Hello,

We hire out welding equipment to steel fabricators. The machines stay ours, and we pay for every repair. We need a floor-standing welding positioner: a powered table that tilts and turns heavy work, so that the welder can stay in one place. We would take 120 a year, at about 10,000 euro each.

It must handle 1,000 kg with the centre of gravity 250 mm above the table face and 200 mm off its centre. Tilt runs from level to at least 105 degrees, and reaches upright within 35 seconds. The table turns endlessly both ways, steplessly from 0.07 to 0.5 rpm. Work 1.8 m across must turn freely with the table upright. The table should be at least 1 m across, with its face no higher than 1.5 m when level. Our clamps use M30 hexagon bolts.

Floor space is 2.3 by 1.6 m, leads and foot switch aside. Our yard hoist lifts 1.6 tonnes. The machine is bolted down with M20 anchors.

Supply is 3 x 380 V, 50 Hz, from a 16 A socket, at no more than 2.2 kW. Hirers' sockets often have two phases swapped, and that must do no harm. The load must stay put when power fails. The table has to return 600 A of welding current at 60 % duty without ruining the bearings. Expect spatter and grinding dust, indoors.

Wearing parts should come out with ordinary hand tools, and drives should be catalogue items that any dealer can replace.

The maker is a plate-welding and machining shop. It has one boring mill, so each welded frame may go on it only once, and there is no money for foundry patterns.

Regards,
Fleet purchasing

## Design

All positions are in mm. The origin is on the floor under the crossing of the two axes, with x to the front.

**What the off-centre tonne asks for**

1. **Turning torque.** 9.81 kN x 0.2 m = 2.0 kN m.

2. **Tilting torque.** The table face ends up 206 above the tilt axis, so the load's centre is 456 above it and 200 to one side, a lever of 498. That gives 9.81 x 0.498 = 4.9 kN m. The table and the other tilting parts, pivot friction and some margin bring it to 5.6 kN m. Every 100 mm of extra height under the table would add 1 kN m, so the stack must be low.

**Room for 1.8 m of work, without tipping**

3. **Cradle between two arms.** A one-sided arm has to reach past the table's 600 radius, and puts 9.81 x 0.6 = 5.9 kN m of bending into one bearing. A cradle on two pivots needs only plain bearings.

4. **Axis at 1,115.** Work of 1.8 m then clears the floor by 215 and leaves the level face at 1,321. Two legs 800 apart leave the front open. At their inner edges the work is still 159 above them.

5. **Legs reach past the load.** The load's centre never comes further forward than 498. The front pads are centred at 693, so the anchors don't have to hold the machine upright.

6. **Box walls.** Each wall is two 10 plates on a 40 core. Sideways it is (60³ − 40³)/20³ = 19 times as stiff as the same steel in one 20 plate.

**Tilting 5.6 kN m with a small catalogue gearbox**

7. **Toothed sector.** A reducer straight on the pivot would have to deliver all 5,600 N m. A 212-tooth sector on a 24-tooth pinion, module 5, cuts that to 5,600 x 24/212 = 634 N m. A 1,900 N m double worm reducer then does the job. The price aim decides this. A hydraulic cylinder loses because it brings hoses and oil to a hire fleet.

8. **Motor.** A 1.1 kW, 1,400 rpm brake motor gives 7.5 N m. In all the ratio is 300 x 212/24 = 2,650, so tilt runs at 3.2 deg/s. The motor offers 19.9 kN m before losses, so 28 % efficiency is enough. I rate the drive at 7 kN m, which assumes 35 %.

9. **Holding.** The large worm has a lead angle of about 4 degrees and resists back-driving. Vibration can defeat that, so the motor also has a 16 N m spring brake. The load asks 5,600/2,650 = 2.1 of it, and 2,000/2,996 = 0.7 of the rotation motor's 8.

10. **Pinion support.** The tooth load is 5.6/0.53 = 10.6 kN, or 11.2 kN along the line of action. The pinion overhangs its 6211 bearing by 51, which bends the 55 shaft to 35 MPa. The bearing carries about 14 kN, against a static rating of 29 kN. The pinion slides on over its key, because shrunk on it would need heat to come off. A full stall, 1,980 N m, loads the key with 1,980/0.026 = 76 kN, or 227 MPa over 84 x 4. C45 yields at about 340.

11. **Pivots.** Hardened 60 trunnions run in greased bronze bushes. The drive side sees up to 22 kN: 7 from the payload, 4 from own weight, 11 from the teeth. Over 60 x 29.5 that is 12 MPa, which greased bronze takes at half a turn a minute. A 14 flange on each bush would bring it down to 8, but flanged bushes would come out only with the cradle lifted away. So the bushes are plain and draw outward through the walls, and loose bronze washers take the side thrust. Rolling bearings would cost more and gain nothing at this speed.

12. **Ends of travel.** Inductive switches stop the tilt at 0 and 120 degrees. Rubber buffers follow, and at 2 degrees past each end steel lands on steel. The stalled drive is estimated at 17.5 kN m. With 2.0 more from a load at the rear, the level stop takes 19.5/0.572 = 34 kN, which bends its 25 plate to about 330 MPa at the outer screw. S355 yields at 345, too close for an estimate, so the plate must be thicker.

**A low table that turns endlessly**

13. **Slewing ring.** A central shaft with two spaced bearings would add height. A four-point ball ring is 47 high and takes the payload's overturning moment directly. That peaks part-way through the tilt, at 9.81 x 0.39 = 3.8 kN m.

14. **Drive.** A 0.75 kW cycloidal gear motor, 473:1, drives the ring's 114 teeth with 18, for 2,996:1 in all. An inverter gives stepless speed: 0.5 rpm needs 1,500 rpm at the motor, just above 50 Hz, and 0.07 needs 210. The pinion sees 2,000 x 18/114 = 316 N m. It too slides on over its key. At the inverter's torque limit, 4,200 N m at the table, the key passes on 4,200 x 18/114 = 663 N m and sees 150 MPa over 56 x 3.5.

15. **Where it hangs.** The gear motor hangs under the cradle and swings back between the walls as the table tilts. The top cover is notched for it.

16. **Table.** It is 1,200 across and 39 thick, faced from plate, with six 32 slots. A recess of 50 x 20 under each slot takes an M30 head, 46 across flats and 18.7 high. The head can't turn in it.

**600 A kept out of the balls**

17. **Brushes inside the ring.** An earth clamp on the rim would gather spatter and wind up its lead. Two sprung copper brushes press on the plate under the table, sheltered by the ring, and come out downward with the table in place. I size the circuit for 600 A. Each brush feeds a 70 mm² braid, and one 150 mm² cable leads to an M20 stud at the back. From the brushes on, the path is insulated from the frame, so current has no way home through the bearing, unless a hirer earths the welding set's return elsewhere.

**Sockets with swapped phases**

18. **Stop chain.** A phase relay, a current relay and both stop buttons lie in series with the main contactor's coil. If any of them opens, both motors lose power and both brakes close.

19. **Cables.** Tilt is limited, so the motor and return cables cross it in loops clamped at both ends. Only the brushes cross the endless axis. The cabinet hangs on the rear, away from spatter.

**Making, at 120 a year**

- Plates: mostly laser-cut S235, some bent once; the thickest are flame-cut. This needs no patterns or dies.
- Bars and legs: sawn flat, square and rectangular stock.
- Pedestal: after welding, one clamping on the boring mill cuts the pivots, pinion bearing seat and reducer pads, so gear centres need no setting.
- Cradle: one clamping cuts the trunnion seats, sector face and spigot, ring seat and motor seat.
- Sector: C45, flame-cut, milled and hobbed, with its working teeth induction-hardened.
- Pinions: 42CrMo4, hobbed and hardened, slid on over keys.
- Insulators and brush guides: turned phenolic laminate.
- Bought: reducer, motors, slewing ring, bearing, cabinet, switchgear.

**Assembly and service**

1. Weld, machine and paint the pedestal. Draw in the bushes; fit switches, bearing, pinion shaft and pinion.
2. Weld, machine and paint the cradle. Fit gear motor, its pinion and the sector.
3. Stick the thrust washers into their recesses with grease. Lower the cradle between the arms, add the shims, and push the trunnions outward from inside.
4. Fit the level stop, reducer and tilt motor.
5. Bolt on ring, spacer and table; fit the brushes from below.
6. Hang and wire the cabinet, set the limits, and test at rated load.

In service, two threads in each trunnion's flange jack it out, once the brush beside it is out and the cables there are unclamped. The ring's grease nipples are reached through two 80 holes in the deck.

**Check against the brief**

- 1,000 kg at 250 and 200: met by calculation, 5.6 against 7 kN m in tilt and 2.0 against 2.8 in rotation. Drive efficiency is to be tested.
- Tilt: met, 120 degrees, upright in 28 s.
- 0.07 to 0.5 rpm: met on ratio. The motor's fan rides on its own shaft, so long slow running is to be tested for heat.
- Work of 1.8 m upright: met. Table 1.2 m, face at 1,321: met.
- M30 bolts and M20 anchors: met, by 32 slots and 22 holes.
- Floor space: met, about 2.03 x 1.38 m without work on the table.
- Hoist: open. The estimate is 1,400 to 1,500 kg, and guards, spreader and slings come on top, so the whole must be weighed. It must be lifted unloaded with the table upright, because front slings foul a level table. If a failed tilt drive rules that out, the table's eight screws come out and it is lifted off first.
- 380 V, 16 A: met, at 2.9 and 2 A. The motors total 1.85 kW at their shafts and would draw about 2.4 kW if both were fully loaded. Turning needs only 2,000 x 0.0524 = 105 W at the table, so 2.2 kW should hold; to be tested.
- Swapped phases and power failure: met by relay and brakes, to be proved on test.
- 600 A at 60 %: sized for it, with 4.0 A/mm² in the cable, 4.3 in each braid and a stud rated 630 A; heating to be tested. Missed where a hirer earths the welding set's return elsewhere: stray current can then still reach the bearing. An insulating ring, with insulating sleeves and head washers on its screws, must part the table spacer from the slewing ring; their strength has to be worked out, and so has the centring, which a steel spigot gives now. Each millimetre of height adds 10 N m to the tilt.
- Hand tools: met, except for the thrust washers and the sector, which come out only with the cradle lifted away. Until then a thicker shim, put in while the trunnion is out, makes up the washers' wear. This stays open: washers in segments that leave through the empty bush seat, and a bolted-on toothed rim, have to be worked out, or the buyer asked whether lifting the cradle will do. Brushes and switches come out with the cradle in place. With the cradle propped and the trunnion jacked out, a mechanic's internal puller draws each pivot bush outward. Both pinions slide off their keys, the rotation pinion after it has come down through the deck with its gear motor. The tilt pinion, too, may only come off with the cradle propped, or the table swings down.
- Catalogue drives: met.
- Spatter and grinding dust: cabinet (IP65), ring and pinion bearing are sealed. Missed at both gear meshes, which the guards must also shield.
- One boring-mill clamping per frame, no patterns: met. 120 a year make 240 clampings, whose hours have to be worked out.
- 10,000 euro: not costed; suppliers' prices and shop hours have to be added up. The sector with its small reducer, the plain bushes and the laser-cut plate serve it.

Weak spots: the spur teeth run open and need cleaning and grease. They can also crush fingers, and protection from that is missed. Fixed guards must enclose the mesh at both pinions; the room has to be worked out beside the swinging sector and above the rotation pinion, where fingers can reach in through the table's slots and only 5 is free. A full stall against a stop puts 634 x 17.5/5.6 = 1,980 N m through a 1,900 N m reducer and about 45 kN on the pinion bearing, above its static rating. The current relay is set at 14 kN m to cut this short, but even that loads the bearing to 36 kN, so it should be checked after any such event. Before release a stronger one must replace it: a roller bearing NU211, of the same size, is rated about 95 kN but needs separate seals. The reducer's maker must confirm the 1,980 N m.

The model that follows has neither the insulating ring, the guards, the thicker stop plate nor the stronger pinion bearing yet. All four must be in it before release.

design.py (build123d, millimetres) builds the pieces and their assembly, and ends with product, the parts list, where each made piece names the folder of its shop programs. Its other words: bodies: what moves as one, the first standing still; joins: how the copies of a body hold; joints: a tree, each at 0 in the pose drawn; couples: gears, screws, belts and cables; followers: pushed along until they touch; springs: their two ends; cables: drawn only; order: each copy with the way it comes from, and how far; show: about six seconds of the product at work; beside: lies by the product; in_place: wound, tied or threaded where it sits; carries: the load of its use; yearly: how many are made in a year; spec: the ratings, loads, sizes and flows of such a product; drives: what moves each axis; tools: tool points with their payload; unit: two parts of one bought reducer or screw; tolerances: datums, sizes and fits that matter, by piece. Part 1 of 4:

FILE: design.py
"""Two-axis tilting welding positioner for 1,000 kg: welded pedestal, gear-tilted cradle, slotted table on a slewing ring."""
import math
from collections import namedtuple

from build123d import *


# ---- axes
TILT_Z, TILT_RANGE = 1115, 120
STOP_MARGIN = 2  # degrees from each end of the range to where steel lands on steel

# ---- pedestal
REAR_X, FRONT_X, HALF_WIDTH, WALL_TOP = -1065, -410, 470, 1140
PLATE_T, CORE_T, BAR_T = 10, 40, 10  # each wall is a box of two plates on flat bars
CORE_Y = HALF_WIDTH - PLATE_T
INNER_Y = CORE_Y - CORE_T - PLATE_T
HEAD_R, HEAD_FLAT, HEAD_FOOT, HEAD_REAR, HEAD_LOW = 55, 146, 190, 200, 1060
CHIN_X, CHIN_Z = 30, 985
KNEE_Z = CHIN_Z - (CHIN_X - FRONT_X)  # the arm rises at 45 degrees
CHIN_SLOT_Z, CHIN_SLOT_L, CHIN_SLOT_W, CHIN_SLOT_DEPTH, CHIN_PLUG_Z = 1038, 52, 20, 8, 998
NIPPLE_ANGLE, HEAD_JIG_HOLES = 60, [(-75, 1115), (-165, 1105)]  # the holes set the head on the pins of the welding jig
LINER_WINDOWS = [(-910, 780, 180, 440), (-750, 270, 500, 300), (-700, 840, 110, 280)]
PANEL_T, PANEL_LOW, PANEL_TOP, PANEL_FLANGE, PANEL_BEND = 6, 30, 470, 150, 8
RIB_T, RIB_X, RIB_H, RIB_LEVELS, RIB_CABLE_Y = 8, -790, 120, (600, 1080), (-200, 200)
COVER_T, COVER_FRONT, COVER_NOTCH, COVER_NOTCH_W, COVER_SCREW_X = 3, -615, 125, 220, (-1020, -660)
LUG_X, LUG_Z, LUG_T, LUG_REACH, LUG_W, LUG_HOLE = -822, 1110, 15, 60, 50, 24
# The machine is lifted unloaded and with its table upright, on a spreader of 1,100: by the two lugs, and by M12 swivel hoist rings in the unplugged discs
DISC_AT, DISC_D, DISC_T = (-156, 958), 124, 8
PAD, PAD_T, PAD_HOLE, PAD_HOLE_OFF = 130, 20, 22, 40  # for M20 anchors
SIDE_PAD_X, SIDE_PAD_Y, NOSE_PAD_X = (-1005, -403), 475, 693
LEG_W, LEG_H, LEG_WALL, LEG_R = 70, 130, 5, 8
LEG_Y, LEG_TOP = HALF_WIDTH - LEG_W / 2, PAD_T + LEG_H
NOSE_X, NOSE_H, NOSE_SLOPE, CAP_T, CAP_BEND, CAP_GAP = 702, 50, 37, 5, 6, 1.5
NOSE_RUN = (LEG_H - NOSE_H) / math.tan(math.radians(NOSE_SLOPE))
NOSE_LENGTH = (LEG_H - NOSE_H) / math.sin(math.radians(NOSE_SLOPE))
LEG_L = NOSE_X - CAP_T - CAP_GAP - FRONT_X
LEG_SLOPE_X = NOSE_X - NOSE_RUN - CAP_T / math.sin(math.radians(NOSE_SLOPE)) - FRONT_X
CROSS_X, CROSS_L = 45, 2 * (HALF_WIDTH - LEG_W)
STOP_BAR, STOP_LEVEL_R, STOP_TILTED_R, STOP_TILTED_Y = 60, 572, 420, 320  # square bars through the liners
BUFFER_D, BUFFER_H, BUFFER_STUD = 40, 30, 37
STOP_POCKET_D, STOP_POCKET_DEPTH, STOP_DRAIN = 48, 24, 10  # a buffer is squeezed by a fifth, then the bar takes the stalled drive
GROMMET_D, GROMMET_BORE, GROMMET_LIP, WELD_PLAY = 40, 32, 2.2, 0.35
CLAMP_T, CLAMP_HOLES = 14, [(-31, 0), (31, 0)]

# ---- cradle
CRADLE_HALF_L, CRADLE_HALF_W, CRADLE_TOP, CRADLE_H = 450, 350, 1215, 275
SIDE_T, END_T, DECK_T, CRADLE_RIB_X, CRADLE_RIB_H = 15, 10, 20, 80, 110
DECK_HALF_L, DECK_HALF_W, DECK_Z = CRADLE_HALF_L - END_T, CRADLE_HALF_W - SIDE_T, CRADLE_TOP - DECK_T
CRADLE_UP, CRADLE_DOWN = CRADLE_TOP - TILT_Z, CRADLE_TOP - CRADLE_H - TILT_Z
NOTCH_H, NOTCH_TOP, NOTCH_FOOT = 95, 235, 288
CRADLE_CABLE_Y, CRADLE_CABLE_Z = (-200, 250), 1120
CHEEK_T, CHEEK_STOCK = 17, 20  # the sector's side is faced after welding; a raised pad stays round the boss
CHEEK_PAD_HALF, CHEEK_PAD_LOW, CHEEK_PAD_TOP, CHEEK_PAD_R, CHEEK_PAD_HOLE = 150, 10, 90, 60, 150
SECTOR_Y = DECK_HALF_W + CHEEK_T
STRIKER_L, STRIKER_W, STRIKER_T = 60, 45, 20
HAND_HOLE_X, HAND_HOLE_D = 152, 80  # reach the slewing ring's nipples, and let the brushes' dust out
DECK_PAD_D, DECK_PAD_T = 50, 6
DECK_PADS = [(i * 395, j * 290) for i in (-1, 1) for j in (-1, 1)]

# ---- pivots
TRUNNION_D, TRUNNION_SEAT, TRUNNION_JOURNAL = 60, 59.96, 59.84  # the bush closes by 0.07 as it is pressed in
BUSH_SEAT, BUSH_PRESS, BUSH_L, BUSH_GROOVE, BUSH_GROOVE_D = 72, 0.08, 35, 9, 68
THRUST_WASHER_D, THRUST_WASHER_BORE, THRUST_WASHER_T = 85.5, 68, 14  # the bore lets a puller's jaws in behind the bush
SPOT_D, SPOT_DEPTH = 86, 2  # the thrust washer sits in a spot face
BUSH_Y, BUSH_GROOVE_Z = CORE_Y - CORE_T + SPOT_DEPTH, CORE_T / 2 - SPOT_DEPTH
SHIM, END_PLAY = (60, 75, 2), 0.2  # DIN 988: each side's shim is picked so that the sector stands in the middle of its pinion, with this play
BOSS_D, BOSS_IN, FLANGE_D, FLANGE_T, TRUNNION_PCD = 116, 315, 110, 15, 86
SPIGOT_D, SPIGOT_PLAY = 110, 0.04  # cut true to the trunnion's seat, it centres the sector
BOSS_L, BOSS_SHOULDER = BUSH_Y - THRUST_WASHER_T - SHIM[2] - END_PLAY - BOSS_IN, SECTOR_Y - BOSS_IN
TRUNNION_L = CORE_Y - 1 - BOSS_IN
PIVOT_CAP_D, PIVOT_CAP_PRESS, PIVOT_CAP_RIM, PIVOT_CAP_FLOOR = 90, 0.06, 4, 4
DIAL_D, DIAL_T, DIAL_HUB_D, DIAL_HUB_L, DIAL_TICKS = 100, 2, 40, 14, 72
POINTER_T, POINTER_L, POINTER_W, POINTER_SCREWS = 5, 50, 16, (24, 40)

# ---- tilt gearing
MODULE, BACKLASH = 5, 0.2
SECTOR_TEETH, TILT_TEETH, PINION_ANGLE = 212, 24, 206
TILT_CENTRES = MODULE * (SECTOR_TEETH + TILT_TEETH) / 2
PINION_X = TILT_CENTRES * math.cos(math.radians(PINION_ANGLE))
PINION_Z = TILT_Z + TILT_CENTRES * math.sin(math.radians(PINION_ANGLE))
PINION_TURN = (PINION_ANGLE + 180 + PINION_ANGLE * SECTOR_TEETH / TILT_TEETH + 180 / TILT_TEETH) % (360 / TILT_TEETH)
SECTOR_R, SECTOR_T, SECTOR_WEB_T, SECTOR_RIM_R, SECTOR_TOP = MODULE * (SECTOR_TEETH + 2) / 2, 45, 44, 497, 8
HORN_TOP, HORN_X, HORN_SCREWS = 29, -435, [(-502, 0), (-462, 0)]
POCKET_D, POCKET_DEPTH, POCKET_HOLE, POCKET_R, POCKET_FIRST, POCKET_STEP, POCKET_COUNT = 110, 36, 7, 368, -18, -38, 3
SECTOR_SCREWS = [(s * x, z) for s in (-1, 1) for x, z in ((250, -35), (250, -140), (120, -140))]
SECTOR_DOWELS, DOWEL_D, DOWEL_L, JACK_HOLE = [(400, -35), (-140, -40)], 16, 50, (425, -120)
SECTOR_THREAD, CAM_THREAD, HORN_THREAD, TRUNNION_THREAD, DIAL_THREAD, SHAFT_THREAD, CHIN_THREAD = 29, 13, 30, 20, 18, 25, 12  # depths
STOP_PLATE_L, STOP_PLATE_W, STOP_PLATE_T, STOP_PLATE_OFF = 170, 90, 25, 20
HEEL_L, HEEL_W = 20, 45  # the plate's heel passes beside the cradle
CAM_L, CAM_W, CAM_T, CAM_PITCH = 64, 22, 6, 40
SWITCHES, COAST = [(435, -128.5), (470, -115)], 0.2  # radius and angle: end of tilt, table level; degrees that the cradle runs on
CAMS = [(r, a + tilt + way * (math.degrees(CAM_L / 2 / r) - COAST)) for (r, a), tilt, way in zip(SWITCHES, (TILT_RANGE, 0), (1, -1))]
ACCESS_D = 40  # with the table level, a socket spanner reaches the hidden switch through the sector
SWITCH_D, SWITCH_L, LONG_SWITCH_L, SWITCH_GAP, EAR_D = 18, 32, 56, 3, 56  # the gap is set on the thread, and trims the point of tripping
SWITCH_Y = SECTOR_Y + SECTOR_WEB_T + CAM_T + SWITCH_GAP
GUARD_D, GUARD_AF, GUARD_L, GUARD_NOSE, GUARD_THREAD, GUARD_BORE = 68, 60, 58, 10, 42, 13
SHAFT_D, SHAFT_COLLAR, SHAFT_Y = 55, 66, 298
SHAFT_STEPS = (117, 138, 211, 439.5)  # ends of pinion seat, bearing seat, collar and reducer seat
SHAFT_SEATS = (51.96, 55.01, 54.96)  # pinion and reducer slide on
SHAFT_KEY, SHAFT_KEY_L = (16, 10, 6), 100  # DIN 6885: width, height, depth
TILT_PINION_W, TILT_PINION_HUB_D, TILT_PINION_L, TILT_PINION_BORE = 55, 90, 105, 52
SHAFT_KEYS = [(TILT_PINION_BORE, 53), (SHAFT_D, 312)]  # seat and place
TILT_PINION_END = TILT_PINION_L - 1
PINION_SPACER_D, PINION_SPACER_BORE, PINION_SPACER_L = 68, 52.3, SHAFT_STEPS[0] - TILT_PINION_END
WASHER_D, WASHER_T, SMALL_WASHER_D = 70, 9, 56
BEARING_BOSS_D, BEARING_BOSS_FLANGE, BEARING_BOSS_L, PILOT_D, PILOT_DEPTH = 150, 210, 95, 160, 6
SUPPORT = (55, 100, 21)  # ball bearing 6211
SUPPORT_AT, CIRCLIP_D, CIRCLIP_SLOT = 5, 103.5, 3.15  # DIN 472
REDUCER_PAD_L, REDUCER_PAD_H, REDUCER_PAD_T = 250, 66, 22
GLANDS = [(-678, 895), (-940, 660)]

# ---- double worm reducer, about its output: x to the front, y up, z away from the wall
REDUCER_Y, WORM_CENTRES, WORM_RATIO = 610, 150, 40
INPUT_X, INPUT_CENTRES, INPUT_RATIO, INPUT_FLANGE = -245, 63, 7.5, 144
FOOT_Z, FOOT_T, FOOT_LEVELS, FOOT_BOLT_X = HALF_WIDTH + REDUCER_PAD_T - REDUCER_Y, 28, (218, -274), 95
FOOT_BOLTS = [(s * FOOT_BOLT_X, y) for y in FOOT_LEVELS for s in (-1, 1)]
CASE_HALF, CASE_TOP, CASE_LOW, CASE_DEPTH, CASE_ROOM = 135, 180, -230, 80, 118
WORM_AXIS = Plane(origin=(0, -WORM_CENTRES, 0), x_dir=(0, 1, 0), z_dir=(1, 0, 0))
INPUT_AXIS = Plane(origin=(INPUT_X, -WORM_CENTRES, INPUT_CENTRES), x_dir=(1, 0, 0), z_dir=(0, 1, 0))
EYES = [(s * 120, 62) for s in (-1, 1)]
B5_D, B5_PCD, B5_SPIGOT, B5_T = 200, 165, 130, 12  # IEC flange FF165

# ---- motors, from the flange toward the fan
Motor = namedtuple("Motor", "case bore core length shaft bearing brake cowl height")
TILT_MOTOR = Motor(case=148, bore=84, core=(70, 170), length=228, shaft=25, bearing=(25, 52, 15), brake=128, cowl=173, height=365)
TURN_MOTOR = Motor(case=136, bore=76, core=(55, 140), length=191, shaft=20, bearing=(20, 47, 14), brake=103, cowl=139, height=306)

# ---- rotation
RING_TEETH, TURN_TEETH = 114, 18
TURN_CENTRES = MODULE * (RING_TEETH + TURN_TEETH) / 2
TABLE_TURN = 2.5 * 360 / RING_TEETH
RING_SEAT_DEPTH, RING_BORE, RING_BALLS, RING_H, RING_STEP, BALL_D = 2, 394, 474, 40, 7, 20
RING_Z, INNER_PCD, OUTER_PCD, RING_SCREWS = CRADLE_TOP - RING_SEAT_DEPTH, 428, 524, 16
GEAR_MOTOR_L, GEAR_MOTOR_FLANGE_T = 349, 16
SLOW_STAGE, FAST_STAGE = (43, 76, 3, 1.25), (11, 60, 6, 3)  # lobes, pin circle radius, pin radius, throw
SLOW_Z, FAST_Z = (-200, -170), (-272, -252)
TURN_SHAFT_D, TURN_PLAY, TURN_KEY, TURN_KEY_L = 45, 0.04, (14, 9, 5.5), 63  # DIN 6885; the pinion slides on
TURN_PINION_W, TURN_PINION_HUB_D, TURN_PINION_L, TURN_PINION_Z = 51, 76, 65, 8  # the hub reaches down into the deck
TURN_PINION_TOP = TURN_PINION_Z + TURN_PINION_L
TURN_SHAFT_TOP = TURN_PINION_TOP - 0.5
SPACER_D, SPACER_T, SPACER_SPIGOT, SPACER_SPIGOT_D = 550, 22, 3, RING_BALLS + 0.9
TRACK_W, TRACK_DEPTH = 40, 0.5  # bright track of the brushes
SPACER_Z = RING_Z + RING_STEP + RING_H
TABLE_D, TABLE_T, TABLE_EDGE, TABLE_BORE, TABLE_PCD, TABLE_SCREWS = 1200, 39, 3, 50, 230, 8
TABLE_Z = SPACER_Z + SPACER_T
SLOTS, SLOT_W, SLOT_FROM, SLOT_TO = 6, 32, 250, 520
RECESS_W, RECESS_DEPTH = 50, 20  # under each slot, as deep as in DIN 650: the heads of the clamping bolts pass over spacer and pinion
SCORE_RADII, SCORE_DEPTH = (200, 300, 400, 560), 0.6  # centring rings, V-shaped
CENTRE_BUSH_BORE, CENTRE_BUSH_L, CENTRE_BUSH_FLOOR, CENTRE_SEAT_D, CENTRE_SEAT_DEPTH, CENTRE_PLAY = 36, 33, 6, 56, 10, 0.1

# ---- welding return
BRUSH_Y, BRUSH_D, BRUSH_HEAD, BRUSH_STEM_D, BRUSH_STEM, BRUSH_THREAD = 150, 32, 40, 16, 82, 40
BRUSH_Z, BRUSH_SLOT = SPACER_Z - SPACER_SPIGOT + TRACK_DEPTH, (-103.5, 21, 6.5, 4)  # slot: place, length, width, depth
GUIDE_D, GUIDE_FLANGE, GUIDE_FLANGE_T, GUIDE_UP, GUIDE_DOWN, GUIDE_FLOOR, GUIDE_SCREW_X, GUIDE_PIN_Z = 44, 78, 10, 45, 45, 30, 31, -37.5
SPRING_D, SPRING_WIRE, SPRING_FREE = 28, 3, 75
SPRING_L = BRUSH_Z - BRUSH_HEAD - DECK_Z + GUIDE_FLOOR
POST_AT, BRACKET_W, REAR_STUD = (380, 122, 1045), 50, (270, 250)
Stud = namedtuple("Stud", "d length out plate insulator_d insulator_l spigot nut_flats nut_h")
CRADLE_STUD = Stud(d=12, length=190, out=100, plate=RIB_T, insulator_d=28, insulator_l=40, spigot=18, nut_flats=18, nut_h=10.8)  # only clamps its lugs, which pass the current palm to palm
PANEL_STUD = Stud(d=20, length=160, out=78, plate=PANEL_T, insulator_d=44, insulator_l=30, spigot=28, nut_flats=30, nut_h=18)  # carries it all: 630 A by DIN 46200
TERMINAL_NUT_D, TERMINAL_NUT_L, TERMINAL_FLATS, TERMINAL_FLATS_L = 36, 20, 32, 10
Lug = namedtuple("Lug", "eye palm_d palm barrel neck end")
BRAID_LUG, CABLE_LUG, PANEL_LUG = Lug(13, 24, 4, 16.5, 20, 46), Lug(13, 30, 5, 21.5, 22, 57), Lug(21, 38, 4, 21.5, 28, 63)
BRAID_D, RETURN_D = 15, 22  # 70 and 150 mm2, over their insulation
NUT_H, EARTH_LUG_END, GUIDE_WASHER_T = CRADLE_STUD.nut_h, 22, 1.6

# ---- cabinet on the rear panel, seen from behind
CABINET_Z, CABINET_W, CABINET_H, CABINET_DEPTH, SHEET_T = 750, 500, 600, 200, 2
COLLAR_IN, COLLAR_H, LIP, SKIRT = 8, 14, 10, 17
GASKET_T, GASKET_SQUEEZED = 6, 4
DOOR_Z = CABINET_DEPTH + GASKET_SQUEEZED
CABINET_SCREWS = [(s * 205, y) for s in (-1, 1) for y in (-200, 260)]
DOOR_SCREWS, DOOR_HINGES = [(221, s * 150) for s in (-1, 1)], [(-CABINET_W / 2 - 6, s * 200) for s in (-1, 1)]
KNUCKLE_D, KNUCKLE_L, HINGE_PIN_D = 11, 25, 5
CABINET_ENTRIES, ENTRY_W, GLAND_HOLE, SLEEVE_L, CABINET_HOLE = [(40 + 35 * k, -265) for k in range(5)], 32, 20.4, 12, 7
CHASSIS_W, CHASSIS_H, CHASSIS_T, CHASSIS_Y = 440, 500, 4, 30
CHASSIS_TOP = SHEET_T + SLEEVE_L + CHASSIS_T
SIDE_DEVICES = {"isolator": (200, 130), "lamp 1": (110, 100), "lamp 2": (110, 150), "start": (50, 130)}
STOP_BUTTON, MAINS_ENTRY, SOCKETS = (150, 110), (-200, 110), [(-110, 110), (-30, 110)]
FRAME_EARTH, CABINET_EARTH, DOOR_EARTH = (-160, -265), (-95, -265), (-150, 200)
PENDANT_AT, LEAD_D = (-660, 850), 8
COILS = [(-1330, 420, 180, 10), (-1350, 15, 140, 19)]  # the leads of pendant and pedal are 5 m long: place, radius and quarter turns of what is spare
Device = namedtuple("Device", "w h depth places")
BREAKER = Device(45, 90, 78, [(-170, 200), (-115, 200)])
CONTACTOR = Device(45, 80, 90, [(-40, 200), (20, 200), (75, 200)])
PHASE_RELAY, CURRENT_RELAY = Device(30, 90, 70, [(125, 200)]), Device(30, 90, 70, [(160, 200)])
INVERTER = Device(90, 150, 130, [(-155, 20)])
TRANSFORMER = Device(90, 85, 90, [(-30, 20)])
SUPPLY = Device(40, 100, 110, [(55, 20)])
TERMINALS = Device(380, 40, 45, [(0, -150)])
CARD_AT, CARD_W, CARD_H, CARD_T, CARD_STANDOFF = (156, 20), 124, 90, 1.6, 10
CARD_HOLES = [(i * (CARD_W / 2 - 5), j * (CARD_H / 2 - 5)) for i in (-1, 1) for j in (-1, 1)]
CARD_TERMINALS = {"J1": (-44, 38), "J2": (-39, -38), "J3": (5, 38), "J4": (18, -38), "J5": (36, 38)}  # 24 V, limit switches, contactors, pendant and pedal, inverter

LOW, CUT = (Align.CENTER, Align.CENTER, Align.MIN), Mode.SUBTRACT
PITCH = {3: 0.5, 4: 0.7, 5: 0.8, 6: 1, 8: 1.25, 10: 1.5, 12: 1.75, 16: 2, 20: 2.5}
CLEAR = {3: 3.4, 4: 4.5, 5: 5.5, 6: 6.6, 8: 9, 10: 11, 12: 13.5, 16: 17.5}
FLAT_HEAD = {6: 13.44, 12: 26.88, 16: 33.6}  # ISO 10642
DRILL_POINT = math.tan(math.radians(20))


# ======== features that many pieces share
def polar(r, angle):
    return r * math.cos(math.radians(angle)), r * math.sin(math.radians(angle))


def circle_of(d, count, first=0):
    return [polar(d / 2, first + 360 * k / count) for k in range(count)]


def rod(d, z0, z1, at=((0, 0),), on=Plane.XY, mode=Mode.ADD):
    with Locations(*[on.location * Pos(x, y, z0) for x, y in at]):
        Cylinder(d / 2, z1 - z0, align=LOW, mode=mode)


def bore(d, z0, z1, at=((0, 0),), on=Plane.XY):
    rod(d, z0, z1, at, on, CUT)


def block(x0, x1, y0, y1, z0, z1, radius=0, on=Plane.XY, mode=Mode.ADD):
    with BuildSketch(on.offset(z0)) as outline:
        with Locations(((x0 + x1) / 2, (y0 + y1) / 2)):
            RectangleRounded(x1 - x0, y1 - y0, radius) if radius else Rectangle(x1 - x0, y1 - y0)
    extrude(outline.sketch, amount=z1 - z0, mode=mode)


def turned(*profile, at=((0, 0),), on=Plane.XY, mode=Mode.ADD):
    """Revolves an outline of (radius, height)."""
    with BuildPart() as body:
        with BuildSketch(Plane.XZ):
            Polygon(*profile, align=None)
        revolve(axis=Axis.Z)
    with Locations(*[on.location * Pos(x, y) for x, y in at]):
        add(body.part, mode=mode)


def hexagon(across, z0, z1, at=((0, 0),), on=Plane.XY, mode=Mode.ADD):
    with BuildSketch(on.offset(z0)) as outline:
        with Locations(*at):
            RegularPolygon(across / 2, 6, major_radius=False)
    extrude(outline.sketch, amount=z1 - z0, mode=mode)


def slot(length, width, z0, z1, on=Plane.XY, mode=Mode.ADD):
    with BuildSketch(on.offset(z0)) as outline:
        SlotOverall(length, width)
    extrude(outline.sketch, amount=z1 - z0, mode=mode)


def core_drill(d):
    return round(d - PITCH[d] + 0.01, 1)


def tapped(d, depth, on, at=((0, 0),)):
    """A blind thread under the face on; the drill goes three pitches deeper."""
    r, floor = core_drill(d) / 2, depth + 3 * PITCH[d]
    turned((0, 0), (d / 2, 0), (d / 2, -depth), (r, -depth), (r, -floor), (0, -floor - r * DRILL_POINT), at=at, on=on, mode=CUT)


def countersunk(d, thickness, at=((0, 0),)):
    """For ISO 10642, from the top of a plate."""
    r, head = CLEAR[d] / 2, FLAT_HEAD[d] / 2
    turned((0, 0), (r, 0), (r, thickness - head + r), (head, thickness), (0, thickness), at=at, mode=CUT)


def under(z=0):
    return Plane(origin=(0, 0, z), x_dir=(1, 0, 0), z_dir=(0, 0, -1))


def folded(plane, outside, t, r):
    """The section of a bent sheet whose outer face follows these points, turning left at each."""
    points = [Vector(*p) for p in outside]
    lefts = [Vector(0, 0, 1).cross((b - a).normalized()) for a, b in zip(points, points[1:])]
    inside = [p + (a + b) * (t / (1 + a.dot(b))) for p, a, b in zip(points, lefts[:1] + lefts, lefts + lefts[-1:])]
    with BuildSketch(plane) as section:
        with BuildLine():
            FilletPolyline(*points, radius=r + t)
            FilletPolyline(*inside, radius=r)
            Line(points[0], inside[0])
            Line(points[-1], inside[-1])
        make_face()
    return section.sketch


def gear_outline(teeth, z=0):
    """Involute teeth of 20 degrees, the first on +x; their roots are rounded as the hob leaves them."""
    pitch, pressure, nose = MODULE * teeth / 2, math.radians(20), 0.28 * MODULE
    base, tip, depth, step = pitch * math.cos(pressure), pitch + MODULE, 1.25 * MODULE - nose, 360 / teeth
    land = math.pi * MODULE / 4 + BACKLASH / 2 - depth * math.tan(pressure) - nose / math.cos(pressure)

    def flank(r):
        roll = math.acos(min(base / r, 1))
        return r, math.degrees((math.pi * MODULE / 2 - BACKLASH) / (2 * pitch) + math.tan(pressure) - pressure - math.tan(roll) + roll)

    def root(lean):
        slide, (x, y) = depth / math.tan(math.radians(lean)), polar(nose, lean)
        return math.hypot(slide + x, pitch - depth - y), step / 2 - math.degrees(math.atan2(slide + x, pitch - depth - y) - (slide - land) / pitch)

    foot = root(20)[0]
    side = [root(90), root(45)] + [flank(foot + (tip - foot) * f) for f in ((0, 0.5, 1) if teeth > 60 else (0, 0.1, 0.3, 0.6, 1))]
    tooth = [(r, -a) for r, a in side] + [(tip, 0)] + side[::-1] + [(side[0][0], step / 2)]
    points = [polar(r, a + k * step) for k in range(teeth) for r, a in tooth]
    arcs = [Edge.make_three_point_arc(points[i], points[i + 1], points[(i + 2) % len(points)]) for i in range(0, len(points), 2)]
    with BuildSketch(Plane.XY.offset(z)) as outline:
        add(Face(Wire(arcs, sequenced=True)))
    return outline.sketch


def keyed_bore(d, key, length, start=0, lead=1):
    width, height, depth = key
    turned((0, start), (d / 2 + lead, start), (d / 2, start + lead), (d / 2, length - lead), (d / 2 + lead, length), (0, length), mode=CUT)
    block(0, d / 2 + height - depth + 0.3, -width / 2, width / 2, start, length, mode=CUT)


def key_seat(d, key, z):
    """The floor of a keyway on the +x side of a shaft."""
    return Plane(origin=(d / 2 - key[2], 0, z), x_dir=(0, 0, 1), z_dir=(1, 0, 0))


# ======== pedestal
HEAD_ARC = [(0, TILT_Z + HEAD_R), (HEAD_R, TILT_Z), (CHIN_X, TILT_Z - math.sqrt(HEAD_R ** 2 - CHIN_X ** 2))]
HEAD_HUMP = [(-HEAD_FOOT, WALL_TOP), (-HEAD_FLAT, TILT_Z + HEAD_R), HEAD_ARC[0]]
HEAD_HEEL = (0, CHIN_Z - CHIN_X)
SWITCH_AT = [(polar(r, a)[0], TILT_Z + polar(r, a)[1]) for r, a in SWITCHES]
POINTER_X = -DIAL_D / 2 - 1
POINTER_HOLES = [(POINTER_X - x, TILT_Z) for x in POINTER_SCREWS]
PIVOT = [(0, TILT_Z)]
STOP_SEATS = [Pos(0, TILT_Z) * Rot(0, 0, -tilt) * Pos(x, y - STOP_BAR / 2)
              for tilt, x, y in ((-STOP_MARGIN, -STOP_LEVEL_R, HORN_TOP), (TILT_RANGE + STOP_MARGIN, STOP_TILTED_R, CRADLE_DOWN))]
STOP_LENGTHS = [CORE_Y - y + STOP_BAR / 2 for y in (SECTOR_Y + SECTOR_T / 2, STOP_TILTED_Y)]
STOP_FACES = [Plane(origin=(length - STOP_BAR / 2, 0, STOP_BAR / 2)) for length in STOP_LENGTHS]


def arm_outline(*lower):
    """The pivot's head and chin, closed by the points given."""
    with BuildSketch() as outline:
        with BuildLine():
            ThreePointArc(*HEAD_ARC)
            Polyline(HEAD_ARC[-1], (CHIN_X, CHIN_Z), *lower, *HEAD_HUMP)
        make_face()
    return outline.sketch


def wall_outline(rear):
    return arm_outline((FRONT_X, KNEE_Z), (FRONT_X, PAD_T), (rear, PAD_T), (rear, WALL_TOP))


def side_plate():
    with BuildPart() as plate:
        extrude(wall_outline(REAR_X), amount=PLATE_T)
        bore(PIVOT_CAP_D, 0, PLATE_T, PIVOT)
        bore(12, 0, PLATE_T, [DISC_AT])
    return plate.part


def make_drive_side_plate():
    with BuildPart() as plate:
        add(side_plate())
        bore(BEARING_BOSS_D + WELD_PLAY, 0, PLATE_T, [(PINION_X, PINION_Z)])
        bore(20, 0, PLATE_T, GLANDS)
    return plate.part


def make_idle_side_plate():
    with BuildPart() as plate:
        add(side_plate())
        bore(5, 0, PLATE_T, POINTER_HOLES)
    return plate.part


def wall_liner(stop):
    with BuildPart() as liner:
        extrude(wall_outline(REAR_X + PANEL_T), amount=PLATE_T)
        bore(SPOT_D + 6, 0, PLATE_T, PIVOT)
        for x, z, w, h in LINER_WINDOWS:
            block(x - w / 2, x + w / 2, z - h / 2, z + h / 2, 0, PLATE_T, 40, mode=CUT)
        with Locations(stop):
            Box(STOP_BAR + WELD_PLAY, STOP_BAR + WELD_PLAY, PLATE_T, align=LOW, mode=CUT)
    return liner.part


def make_idle_liner():
    return wall_liner(STOP_SEATS[1])


def make_drive_liner():
    with BuildPart() as liner:
        add(wall_liner(STOP_SEATS[0]))
        with BuildSketch():  # ear for the limit switch
            with Locations(Location(SWITCH_AT[1], 135)):
                SlotCenterPoint((EAR_D / 2, 0), (0, 0), EAR_D)
        extrude(amount=PLATE_T)
        bore(BEARING_BOSS_D + WELD_PLAY, 0, PLATE_T, [(PINION_X, PINION_Z)])
        bore(SWITCH_D, 0, PLATE_T, SWITCH_AT)
    return liner.part


def head_face(angle):
    """The plane that touches the pivot's head at this angle."""
    x, y = polar(1, angle)
    return Plane(origin=(HEAD_R * x, TILT_Z + HEAD_R * y, CORE_T / 2), x_dir=(0, 0, 1), z_dir=(x, y, 0))


def chin_face(z):
    return Plane(origin=(CHIN_X, z, CORE_T / 2), x_dir=(0, 1, 0), z_dir=(1, 0, 0))


def make_pivot_head():
    with BuildPart() as head:
        extrude(arm_outline(HEAD_HEEL, (HEAD_HEEL[1] - HEAD_LOW, HEAD_LOW), (-HEAD_REAR, HEAD_LOW), (-HEAD_REAR, WALL_TOP)), amount=CORE_T)
        r = BUSH_SEAT / 2
        half = [(0, 0), (SPOT_D / 2, 0), (SPOT_D / 2, SPOT_DEPTH), (r + 1, SPOT_DEPTH), (r, SPOT_DEPTH + 1)]
        turned(*half, *[(x, CORE_T - z) for x, z in reversed(half)], at=PIVOT, mode=CUT)
        for angle in (90, NIPPLE_ANGLE):  # locking screw, grease nipple
            bore(8, -HEAD_R / 2, 0, on=head_face(angle))
        slot(CHIN_SLOT_L, CHIN_SLOT_W, -CHIN_SLOT_DEPTH, 0, chin_face(CHIN_SLOT_Z), CUT)
        tapped(8, CHIN_THREAD, chin_face(CHIN_PLUG_Z))
        bore(CLEAR[8], 0, CORE_T, HEAD_JIG_HOLES)
    return head.part


TOP_BAR_L = -HEAD_REAR - REAR_X - PANEL_T
FRONT_BAR_L, SLANT_BAR_L = KNEE_Z - PAD_T, -FRONT_X * math.sqrt(2)
TOP_BAR_HOLES = [(x - REAR_X - PANEL_T, 0) for x in COVER_SCREW_X]


def flat_bar(length):
    with BuildPart() as bar:
        Box(length, CORE_T, BAR_T, align=(Align.MIN, Align.CENTER, Align.CENTER))
    return bar.part


def make_top_bar():
    with BuildPart() as bar:
        add(flat_bar(TOP_BAR_L))
        bore(6, -BAR_T, BAR_T, TOP_BAR_HOLES)
    return bar.part


def make_front_bar():
    return flat_bar(FRONT_BAR_L)


def make_slant_bar():
    return flat_bar(SLANT_BAR_L)


FRONT_PANEL_SECTION = [(0, 0), (PANEL_TOP - PANEL_LOW, 0), (PANEL_TOP - PANEL_LOW, PANEL_FLANGE)]
NOSE_CAP_SECTION = [(0, 0), (NOSE_LENGTH, 0), (NOSE_LENGTH + polar(NOSE_H, 90 - NOSE_SLOPE)[0], polar(NOSE_H, 90 - NOSE_SLOPE)[1])]
REAR_PANEL_THREADS = [(x, CABINET_Z + y) for x, y in CABINET_SCREWS]
EARTH_THREAD = (FRAME_EARTH[0], CABINET_Z + FRAME_EARTH[1])
INNER_RIB_THREADS = [(x - at, y) for at in RIB_CABLE_Y for x, y in CLAMP_HOLES]
COVER_SCREWS = [(x, s * (CORE_Y - CORE_T / 2)) for x in COVER_SCREW_X for s in (-1, 1)]


def make_front_panel():
    with BuildPart() as panel:
        extrude(folded(Plane.YZ, FRONT_PANEL_SECTION, PANEL_T, PANEL_BEND), amount=INNER_Y, both=True)
    return panel.part


def make_rear_panel():
    with BuildPart() as panel:
        block(-CORE_Y, CORE_Y, PAD_T, WALL_TOP, 0, PANEL_T)
        bore(6, 0, PANEL_T, REAR_PANEL_THREADS)
        (first, y), (last, _) = CABINET_ENTRIES[0], CABINET_ENTRIES[-1]
        slot(last - first + ENTRY_W, ENTRY_W, 0, PANEL_T, on=Plane(origin=((first + last) / 2, CABINET_Z + y, 0)), mode=CUT)  # for the cabinet's glands
        bore(6, 0, PANEL_T, [EARTH_THREAD])
        bore(PANEL_STUD.spigot + 0.5, 0, PANEL_T, [(-REAR_STUD[0], REAR_STUD[1])])
    return panel.part


def make_inner_rib():
    with BuildPart() as rib:
        block(-INNER_Y, INNER_Y, -RIB_H / 2, RIB_H / 2, 0, RIB_T)
        bore(GROMMET_D, 0, RIB_T, [(-y, 0) for y in RIB_CABLE_Y])
        bore(5, 0, RIB_T, INNER_RIB_THREADS)
    return rib.part


def tube(length):
    with BuildPart() as body:
        with BuildSketch(Plane.YZ):
            RectangleRounded(LEG_W, LEG_H, LEG_R)
            RectangleRounded(LEG_W - 2 * LEG_WALL, LEG_H - 2 * LEG_WALL, LEG_R - LEG_WALL, mode=CUT)
        extrude(amount=length)
    return body.part


def make_leg():
    with BuildPart() as leg:
        add(tube(LEG_L))
        x, z = polar(1, 90 - NOSE_SLOPE)
        split(bisect_by=Plane(origin=(LEG_SLOPE_X, 0, LEG_H / 2), z_dir=(x, 0, z)), keep=Keep.BOTTOM)
    return leg.part


def make_cross_member():
    return tube(CROSS_L)


def make_nose_cap():
    with BuildPart() as cap:
        extrude(folded(Plane.YZ, NOSE_CAP_SECTION, CAP_T, CAP_BEND), amount=LEG_W / 2 - 1, both=True)
    return cap.part


def make_foot_pad():
    with BuildPart() as pad:
        block(-PAD / 2, PAD / 2, -PAD / 2, PAD / 2, 0, PAD_T, 4)
        bore(PAD_HOLE, 0, PAD_T, [(PAD_HOLE_OFF, 0)])
    return pad.part


def make_reducer_pad():
    with BuildPart() as pad:
        block(-REDUCER_PAD_L / 2, REDUCER_PAD_L / 2, -REDUCER_PAD_H / 2, REDUCER_PAD_H / 2, 0, REDUCER_PAD_T, 4)
        bore(16, 0, REDUCER_PAD_T, [(-FOOT_BOLT_X, 0), (FOOT_BOLT_X, 0)])
    return pad.part


def make_bearing_boss():
    wall, seat, top = HALF_WIDTH - INNER_Y, SUPPORT[1] / 2, BEARING_BOSS_L
    with BuildPart() as boss:
        turned((0, 0), (BEARING_BOSS_D / 2 - 2, 0), (BEARING_BOSS_D / 2, 2), (BEARING_BOSS_D / 2, wall), (BEARING_BOSS_FLANGE / 2, wall),
               (BEARING_BOSS_FLANGE / 2, top - 2), (BEARING_BOSS_FLANGE / 2 - 2, top), (0, top))
        turned((0, 0), (seat - 6, 0), (seat - 6, SUPPORT_AT), (seat, SUPPORT_AT), (seat, 38), (seat + 3, 44), (seat + 3, top - PILOT_DEPTH),
               (PILOT_D / 2, top - PILOT_DEPTH), (PILOT_D / 2, top - 1), (PILOT_D / 2 + 1, top), (0, top), mode=CUT)
        bore(CIRCLIP_D, SUPPORT_AT + SUPPORT[2], SUPPORT_AT + SUPPORT[2] + CIRCLIP_SLOT)
    return boss.part


def make_lifting_lug():
    with BuildPart() as lug:
        with BuildSketch():
            Circle(LUG_W / 2)
            Rectangle(LUG_REACH - LUG_W / 2, LUG_W, align=(Align.MAX, Align.CENTER))
            Circle(LUG_HOLE / 2, mode=CUT)
        extrude(amount=LUG_T)
    return lug.part


def tapped_disc(d, t, thread):
    with BuildPart() as disc:
        rod(d, 0, t)
        bore(thread, 0, t)
    return disc.part


def make_lifting_disc():
    return tapped_disc(DISC_D, DISC_T, 12)


def stop_bar(length, face, hole):
    with BuildPart() as stop:
        Box(length, STOP_BAR, STOP_BAR, align=(Align.MIN, Align.CENTER, Align.CENTER))
        bore(STOP_POCKET_D, -STOP_POCKET_DEPTH, 0, on=face)
        bore(hole, -STOP_BAR, 0, on=face)
    return stop.part


def make_stop_block():  # the stop plate's buffer enters its pocket
    return stop_bar(STOP_LENGTHS[0], STOP_FACES[0], STOP_DRAIN)


def make_long_stop_block():  # a buffer is screwed into its pocket
    return stop_bar(STOP_LENGTHS[1], STOP_FACES[1], 8)


def make_top_cover():
    with BuildPart() as cover:
        block(REAR_X, COVER_FRONT, -HALF_WIDTH, HALF_WIDTH, 0, COVER_T, 3)
        block(COVER_FRONT - COVER_NOTCH, 0, -COVER_NOTCH_W / 2, COVER_NOTCH_W / 2, 0, COVER_T, 20, mode=CUT)  # the gear motor swings in here
        bore(CLEAR[6] + 0.9, 0, COVER_T, COVER_SCREWS)
    return cover.part


# ======== cradle
INNER_SCREWS, OUTER_SCREWS = circle_of(INNER_PCD, RING_SCREWS, 180 / RING_SCREWS), circle_of(OUTER_PCD, RING_SCREWS)
GEAR_MOTOR_HOLES = circle_of(B5_PCD, 6, 30)
GEAR_MOTOR_SCREWS = [(TURN_CENTRES + x, y) for x, y in GEAR_MOTOR_HOLES]
BRUSHES = [(0, BRUSH_Y), (0, -BRUSH_Y)]
GUIDE_SCREWS = [(s * GUIDE_SCREW_X, y) for _, y in BRUSHES for s in (-1, 1)]
POCKETS = [polar(POCKET_R, POCKET_FIRST + k * POCKET_STEP) for k in range(POCKET_COUNT)]
TRUNNION_SCREWS, JACKING_THREADS = circle_of(TRUNNION_PCD, 4, 45), circle_of(TRUNNION_PCD, 2, 90)
CRADLE_RIB_THREADS = [(x - at, y + CRADLE_CABLE_Z - DECK_Z) for at in CRADLE_CABLE_Y for x, y in CLAMP_HOLES]
RING_SEAT = (RING_BORE - 0.2, RING_BALLS + 6)
COUNTERBORE = {12: (20, 13), 16: (26, 17)}  # DIN 974


def counterbored(d, z0, z1, at):
    bore(CLEAR[d], z0, z1, at)
    bore(COUNTERBORE[d][0], z1 - COUNTERBORE[d][1], z1, at)


def make_deck():
    with BuildPart() as deck:
        block(-DECK_HALF_L, DECK_HALF_L, -DECK_HALF_W, DECK_HALF_W, 0, DECK_T)
        with BuildSketch(Plane.XY.offset(DECK_T)):  # seat and pilot of the slewing ring
            Circle(RING_SEAT[1] / 2)
            Circle(RING_SEAT[0] / 2, mode=CUT)
        extrude(amount=-RING_SEAT_DEPTH, mode=CUT)
        bore(12, 0, DECK_T, INNER_SCREWS)
        bore(B5_SPIGOT, 0, DECK_T, [(TURN_CENTRES, 0)])
        bore(10, 0, DECK_T, GEAR_MOTOR_SCREWS)
        bore(GUIDE_D + 1, 0, DECK_T, BRUSHES)
        bore(HAND_HOLE_D, 0, DECK_T, [(-HAND_HOLE_X, 0), (HAND_HOLE_X, 0)])
        bore(6, 0, DECK_T, GUIDE_SCREWS)
        bore(10, 0, DECK_T, DECK_PADS)
    return deck.part


def cheek_plate(t):
    with BuildPart() as cheek:
        block(-DECK_HALF_L, DECK_HALF_L, CRADLE_DOWN, CRADLE_UP, 0, t)
        bore(BOSS_D + WELD_PLAY, 0, t)
    return cheek.part


def make_idle_cheek():
    return cheek_plate(SIDE_T)


def make_sector_cheek():
    with BuildPart() as cheek:
        add(cheek_plate(CHEEK_T))
        with BuildSketch(Plane.XY.offset(CHEEK_T)) as pad:
            with Locations((0, CHEEK_PAD_LOW)):
                Rectangle(2 * CHEEK_PAD_HALF, CHEEK_PAD_TOP - CHEEK_PAD_LOW, align=(Align.CENTER, Align.MIN))
            fillet(pad.vertices().group_by(Axis.Y)[-1], CHEEK_PAD_R)
            Circle(CHEEK_PAD_HOLE / 2, mode=CUT)
        extrude(amount=CHEEK_STOCK - CHEEK_T)
        bore(CLEAR[16], 0, CHEEK_T, SECTOR_SCREWS)
        bore(DOWEL_D, 0, CHEEK_T, SECTOR_DOWELS)
    return cheek.part


def make_striker():  # fills the cradle's corner where it lands on the long stop block
    with BuildPart() as striker:
        block(-STRIKER_L, 0, -STRIKER_W, 0, 0, STRIKER_T)
    return striker.part


def make_cradle_end():
    with BuildPart() as end:
        with BuildSketch():
            half = [(NOTCH_TOP, NOTCH_H), (NOTCH_FOOT, 0), (CRADLE_HALF_W, 0), (CRADLE_HALF_W, CRADLE_H)]
            Polygon(*half, *[(-x, y) for x, y in reversed(half)], align=None)
        extrude(amount=END_T)
    return end.part


def make_cradle_rib():
    with BuildPart() as rib:
        block(-DECK_HALF_W, DECK_HALF_W, -CRADLE_RIB_H, 0, 0, RIB_T)
        bore(GROMMET_D, 0, RIB_T, [(-y, CRADLE_CABLE_Z - DECK_Z) for y in CRADLE_CABLE_Y])
        bore(5, 0, RIB_T, CRADLE_RIB_THREADS)
    return rib.part


def make_trunnion_boss():
    r, big, spigot = TRUNNION_D / 2, BOSS_D / 2, (SPIGOT_D - SPIGOT_PLAY) / 2
    with BuildPart() as boss:
        turned((r + 1, 0), (big - 1, 0), (big, 1), (big, BOSS_SHOULDER), (spigot, BOSS_SHOULDER), (spigot, BOSS_L - 2), (spigot - 2, BOSS_L), (r + 1, BOSS_L), (r, BOSS_L - 1), (r, 1))
        tapped(10, TRUNNION_THREAD, under(), TRUNNION_SCREWS)
    return boss.part


def make_deck_pad():
    return tapped_disc(DECK_PAD_D, DECK_PAD_T, 10)


def make_stud_bracket():
    with BuildPart() as bracket:
        with BuildSketch():
            Circle(BRACKET_W / 2)
            Rectangle(DECK_HALF_L - POST_AT[0], BRACKET_W, align=(Align.MIN, Align.CENTER))
            Circle(CRADLE_STUD.spigot / 2 + 0.25, mode=CUT)
        extrude(amount=RIB_T)
    return bracket.part


# ======== pivots
def make_trunnion():
    seat, journal, big = TRUNNION_SEAT / 2, TRUNNION_JOURNAL / 2, FLANGE_D / 2
    with BuildPart() as pin:
        turned((0, -FLANGE_T), (big - 1, -FLANGE_T), (big, 1 - FLANGE_T), (big, -1), (big - 1, 0), (seat, 0), (seat, BOSS_L - 1), (journal, BOSS_L - 0.5),
               (journal, TRUNNION_L - 2), (journal - 2, TRUNNION_L), (0, TRUNNION_L))
        bore(CLEAR[10], -FLANGE_T, 0, TRUNNION_SCREWS)
        bore(10, -FLANGE_T, 0, JACKING_THREADS)  # two of its screws draw it out again
        tapped(8, DIAL_THREAD, Plane.XY.offset(TRUNNION_L))
    return pin.part


def make_pivot_bush():
    r, out, middle = TRUNNION_D / 2, (BUSH_SEAT + BUSH_PRESS) / 2, BUSH_GROOVE_Z
    with BuildPart() as bush:
        turned((r + 1, 0), (out - 1, 0), (out, 2), (out, middle - BUSH_GROOVE / 2),
               (BUSH_GROOVE_D / 2, middle - BUSH_GROOVE / 2), (BUSH_GROOVE_D / 2, middle + BUSH_GROOVE / 2), (out, middle + BUSH_GROOVE / 2),
               (out, BUSH_L - 1), (out - 1, BUSH_L), (r + 0.5, BUSH_L), (r, BUSH_L - 0.5), (r, 1))
        bore(TRUNNION_D + 2, middle - 2, middle + 2)  # grease grooves outside and inside, and the hole between them
        bore(4, 0, BUSH_SEAT, [(0, middle)], Plane.YZ)
    return bush.part


def make_thrust_washer():
    """Lies loose between the pivot's head and the shim."""
    return sleeve(THRUST_WASHER_D, THRUST_WASHER_BORE, THRUST_WASHER_T)


def make_pivot_cap():
    """A cup, tapped in flush; a drift through the bush knocks it out."""
    r, inside = (PIVOT_CAP_D + PIVOT_CAP_PRESS) / 2, PIVOT_CAP_D / 2 - PIVOT_CAP_RIM
    with BuildPart() as cap:
        turned((inside, 0), (r - 1, 0), (r, 1), (r, PLATE_T), (0, PLATE_T), (0, PLATE_T - PIVOT_CAP_FLOOR), (inside, PLATE_T - PIVOT_CAP_FLOOR))
    return cap.part


def make_dial_hub():
    r = DIAL_HUB_D / 2
    with BuildPart() as hub:
        turned((0, 0), (r - 0.5, 0), (r, 0.5), (r, DIAL_HUB_L - 0.5), (r - 0.5, DIAL_HUB_L), (0, DIAL_HUB_L))
        bore(CLEAR[8], 0, DIAL_HUB_L)
    return hub.part


TICKS = [(360 * k / DIAL_TICKS, DIAL_D / 2 - (12 if k % 6 == 0 else 7), DIAL_D / 2 - 1) for k in range(DIAL_TICKS)]


def make_dial():
    with BuildPart() as dial:
        rod(DIAL_D, 0, DIAL_T)
        bore(CLEAR[8], 0, DIAL_T)
        with BuildSketch(Plane.XY.offset(DIAL_T)):
            for angle, inner, outer in TICKS:
                with Locations(Location(polar(inner, angle), angle)):
                    Rectangle(outer - inner, 0.3, align=(Align.MIN, Align.CENTER))
        extrude(amount=-0.3, mode=CUT)
    return dial.part


def make_pointer():
    with BuildPart() as pointer:
        with BuildSketch():
            half = [(0, 0.5), (-POINTER_W, POINTER_W / 2), (-POINTER_L, POINTER_W / 2)]
            Polygon(*half, *[(x, -y) for x, y in reversed(half)], align=None)
        extrude(amount=POINTER_T)
        bore(CLEAR[5], 0, POINTER_T, [(-x, 0) for x in POINTER_SCREWS])
    return pointer.part


# ======== tilt gearing
CAM_PLACES = [Location(polar(r, a), a + 90) for r, a in CAMS]
CAM_HOLES = [(s * CAM_PITCH / 2, 0) for s in (-1, 1)]
CAM_SCREWS = [tuple((place * Pos(x, y)).position)[:2] for place in CAM_PLACES for x, y in CAM_HOLES]
HORN_FACE = Plane(origin=(0, HORN_TOP, SECTOR_T / 2), x_dir=(1, 0, 0), z_dir=(0, 1, 0))


def sector_blank(pilot=SPIGOT_D):
    """All that lies under the sector's top edge, less its pilot on the trunnion boss."""
    far = SECTOR_R + 20
    with BuildSketch() as blank:
        Polygon((far, SECTOR_TOP), (HORN_X, SECTOR_TOP), (HORN_X, HORN_TOP), (-far, HORN_TOP), (-far, -far), (far, -far), align=None)
        Circle(pilot / 2, mode=CUT)
    return blank.sketch


def make_sector():
    with BuildPart() as sector:
        with BuildSketch():
            add(gear_outline(SECTOR_TEETH))
            add(sector_blank(), mode=Mode.INTERSECT)
        extrude(amount=SECTOR_T)
        bore(2 * SECTOR_RIM_R, SECTOR_WEB_T, SECTOR_T)
        bore(POCKET_D, SECTOR_T - POCKET_DEPTH, SECTOR_T, POCKETS)
        bore(POCKET_HOLE, 0, SECTOR_T, POCKETS)
        bore(ACCESS_D, 0, SECTOR_T, [polar(*SWITCHES[0])])
        tapped(16, SECTOR_THREAD, under(), [(x, -y) for x, y in SECTOR_SCREWS])
        bore(DOWEL_D, 0, SECTOR_T, SECTOR_DOWELS)
        bore(12, 0, SECTOR_T, [JACK_HOLE])
        tapped(6, CAM_THREAD, Plane.XY.offset(SECTOR_WEB_T), CAM_SCREWS)
        tapped(16, HORN_THREAD, HORN_FACE, HORN_SCREWS)
    return sector.part


def make_stop_plate():
    outer, inner, tip = STOP_PLATE_OFF - STOP_PLATE_W / 2, STOP_PLATE_OFF + STOP_PLATE_W / 2, HORN_X - STOP_PLATE_L
    with BuildPart() as plate:
        with BuildSketch() as outline:
            Polygon((tip, outer), (HORN_X, outer), (HORN_X, outer + HEEL_W), (HORN_X - HEEL_L, outer + HEEL_W), (HORN_X - HEEL_L, inner), (tip, inner), align=None)
            fillet(outline.vertices(), 4)
        extrude(amount=STOP_PLATE_T)
        countersunk(16, STOP_PLATE_T, HORN_SCREWS)
        bore(CLEAR[8], 0, STOP_PLATE_T, [(-STOP_LEVEL_R, 0)])
    return plate.part


def make_limit_cam():
    with BuildPart() as cam:
        slot(CAM_L, CAM_W, 0, CAM_T)
        countersunk(6, CAM_T, CAM_HOLES)
    return cam.part


def make_switch_guard():
    r = GUARD_D / 2
    with BuildPart() as guard:
        turned((0, 0), (r - 2, 0), (r, 2), (r, GUARD_L - GUARD_NOSE), (r - GUARD_NOSE, GUARD_L), (0, GUARD_L))
        hexagon(GUARD_AF, 0, GUARD_L, mode=Mode.INTERSECT)
        bore(SWITCH_D, 0, GUARD_THREAD)
        turned((0, 0), (8.5, 0), (8.5, GUARD_THREAD + 5), (0, GUARD_THREAD + 5 + 8.5 * DRILL_POINT), mode=CUT)
        bore(GUARD_BORE, 0, GUARD_L)
    return guard.part


def pinion(teeth, width, hub_d, length, d, key):
    with BuildPart() as wheel:
        extrude(gear_outline(teeth), amount=width)
        turned((0, width), (hub_d / 2, width), (hub_d / 2, length - 1), (hub_d / 2 - 1, length), (0, length))
        keyed_bore(d, key, length)
    return wheel.part

def make_tilt_pinion():
    return pinion(TILT_TEETH, TILT_PINION_W, TILT_PINION_HUB_D, TILT_PINION_L, TILT_PINION_BORE, SHAFT_KEY)


def make_pinion_spacer():
    """Between the tilt pinion and its bearing's inner ring."""
    r = PINION_SPACER_D / 2
    with BuildPart() as spacer:
        turned((0, 0), (r - 0.5, 0), (r, 0.5), (r, PINION_SPACER_L - 0.5), (r - 0.5, PINION_SPACER_L), (0, PINION_SPACER_L))
        bore(PINION_SPACER_BORE, 0, PINION_SPACER_L)
    return spacer.part


def make_pinion_shaft():
    (a, b, c, end), (seat, bearing, hub), collar = SHAFT_STEPS, [d / 2 for d in SHAFT_SEATS], SHAFT_COLLAR / 2
    with BuildPart() as shaft:
        turned((0, 0), (seat - 1, 0), (seat, 1), (seat, a), (bearing, a + 2), (bearing, b), (collar - 1, b), (collar, b + 1), (collar, c - 1), (collar - 1, c),
               (hub, c), (hub, end - 1), (hub - 1, end), (0, end))
        for d, z in SHAFT_KEYS:
            slot(SHAFT_KEY_L, SHAFT_KEY[0], 0, d, key_seat(d, SHAFT_KEY, z), CUT)
        tapped(12, SHAFT_THREAD, under())
        tapped(12, SHAFT_THREAD, Plane.XY.offset(end))
    return shaft.part


def end_washer(d):
    with BuildPart() as washer:
        turned((0, 0), (d / 2 - 0.5, 0), (d / 2, 0.5), (d / 2, WASHER_T - 2), (d / 2 - 2, WASHER_T), (0, WASHER_T))
        countersunk(12, WASHER_T)
    return washer.part


def make_shaft_washer():
    return end_washer(WASHER_D)


# ======== table
TABLE_HOLES = circle_of(TABLE_PCD, TABLE_SCREWS, 180 / TABLE_SCREWS)


def make_turn_pinion():
    return pinion(TURN_TEETH, TURN_PINION_W, TURN_PINION_HUB_D, TURN_PINION_L, TURN_SHAFT_D + TURN_PLAY, TURN_KEY)


def make_pinion_washer():
    return end_washer(SMALL_WASHER_D)


def make_table_spacer():
    with BuildPart() as spacer:
        rod(SPACER_D, 0, SPACER_T)
        rod(SPACER_SPIGOT_D, -SPACER_SPIGOT, 0)
        with BuildSketch(Plane.XY.offset(-SPACER_SPIGOT)):
            Circle(BRUSH_Y + TRACK_W / 2)
            Circle(BRUSH_Y - TRACK_W / 2, mode=CUT)
        extrude(amount=TRACK_DEPTH, mode=CUT)
        bore(CENTRE_BUSH_BORE, -SPACER_SPIGOT, SPACER_T)
        bore(CENTRE_SEAT_D, SPACER_T - CENTRE_SEAT_DEPTH, SPACER_T)
        bore(16, -SPACER_SPIGOT, SPACER_T, TABLE_HOLES)
        counterbored(12, 0, SPACER_T, OUTER_SCREWS)
    return spacer.part


def make_centre_bush():
    """Its collar is shut in between spacer and table; its floor keeps slag out of the slewing ring."""
    collar, pilot, r, shoulder = (CENTRE_SEAT_D - CENTRE_PLAY) / 2, (TABLE_BORE - CENTRE_PLAY) / 2, CENTRE_BUSH_BORE / 2, CENTRE_SEAT_DEPTH - 0.3
    with BuildPart() as bush:
        turned((0, 0), (collar - 1, 0), (collar, 1), (collar, shoulder), (pilot, shoulder), (pilot, CENTRE_BUSH_L - 2), (pilot - 2, CENTRE_BUSH_L),
               (r + 0.5, CENTRE_BUSH_L), (r, CENTRE_BUSH_L - 0.5), (r, CENTRE_BUSH_FLOOR), (0, CENTRE_BUSH_FLOOR))
    return bush.part


def make_table():
    r = TABLE_D / 2
    with BuildPart() as table:
        turned((TABLE_BORE / 2, 0), (r - TABLE_EDGE, 0), (r, TABLE_EDGE), (r, TABLE_T - TABLE_EDGE), (r - TABLE_EDGE, TABLE_T), (TABLE_BORE / 2, TABLE_T))
        for radius in SCORE_RADII:
            turned((radius - SCORE_DEPTH, TABLE_T), (radius, TABLE_T - SCORE_DEPTH), (radius + SCORE_DEPTH, TABLE_T), mode=CUT)
        for width, depth in ((SLOT_W, TABLE_T), (RECESS_W, RECESS_DEPTH)):
            with BuildSketch():
                with PolarLocations((SLOT_FROM + SLOT_TO) / 2, SLOTS):
                    SlotCenterToCenter(SLOT_TO - SLOT_FROM - SLOT_W, width)
            extrude(amount=depth, mode=CUT)
        counterbored(16, 0, TABLE_T, TABLE_HOLES)
    return table.part


# ======== welding return
def make_brush():
    head, stem, shoulder = BRUSH_D / 2 - 0.1, BRUSH_STEM_D / 2 - 0.1, -BRUSH_HEAD - BRUSH_STEM
    z, length, width, depth = BRUSH_SLOT
    with BuildPart() as brush:
        turned((0, 0), (head - 2, 0), (head, -2), (head, 1 - BRUSH_HEAD), (head - 1, -BRUSH_HEAD), (stem, -BRUSH_HEAD), (stem, shoulder), (4.7, shoulder), (4.7, shoulder - 4),
               (6, shoulder - 4), (6, shoulder - BRUSH_THREAD + 1.2), (4.8, shoulder - BRUSH_THREAD), (0, shoulder - BRUSH_THREAD))
        slot(length, width, 0, 2 * depth, key_seat(BRUSH_STEM_D, (0, 0, depth), z), CUT)  # the guide's pin runs here
    return brush.part
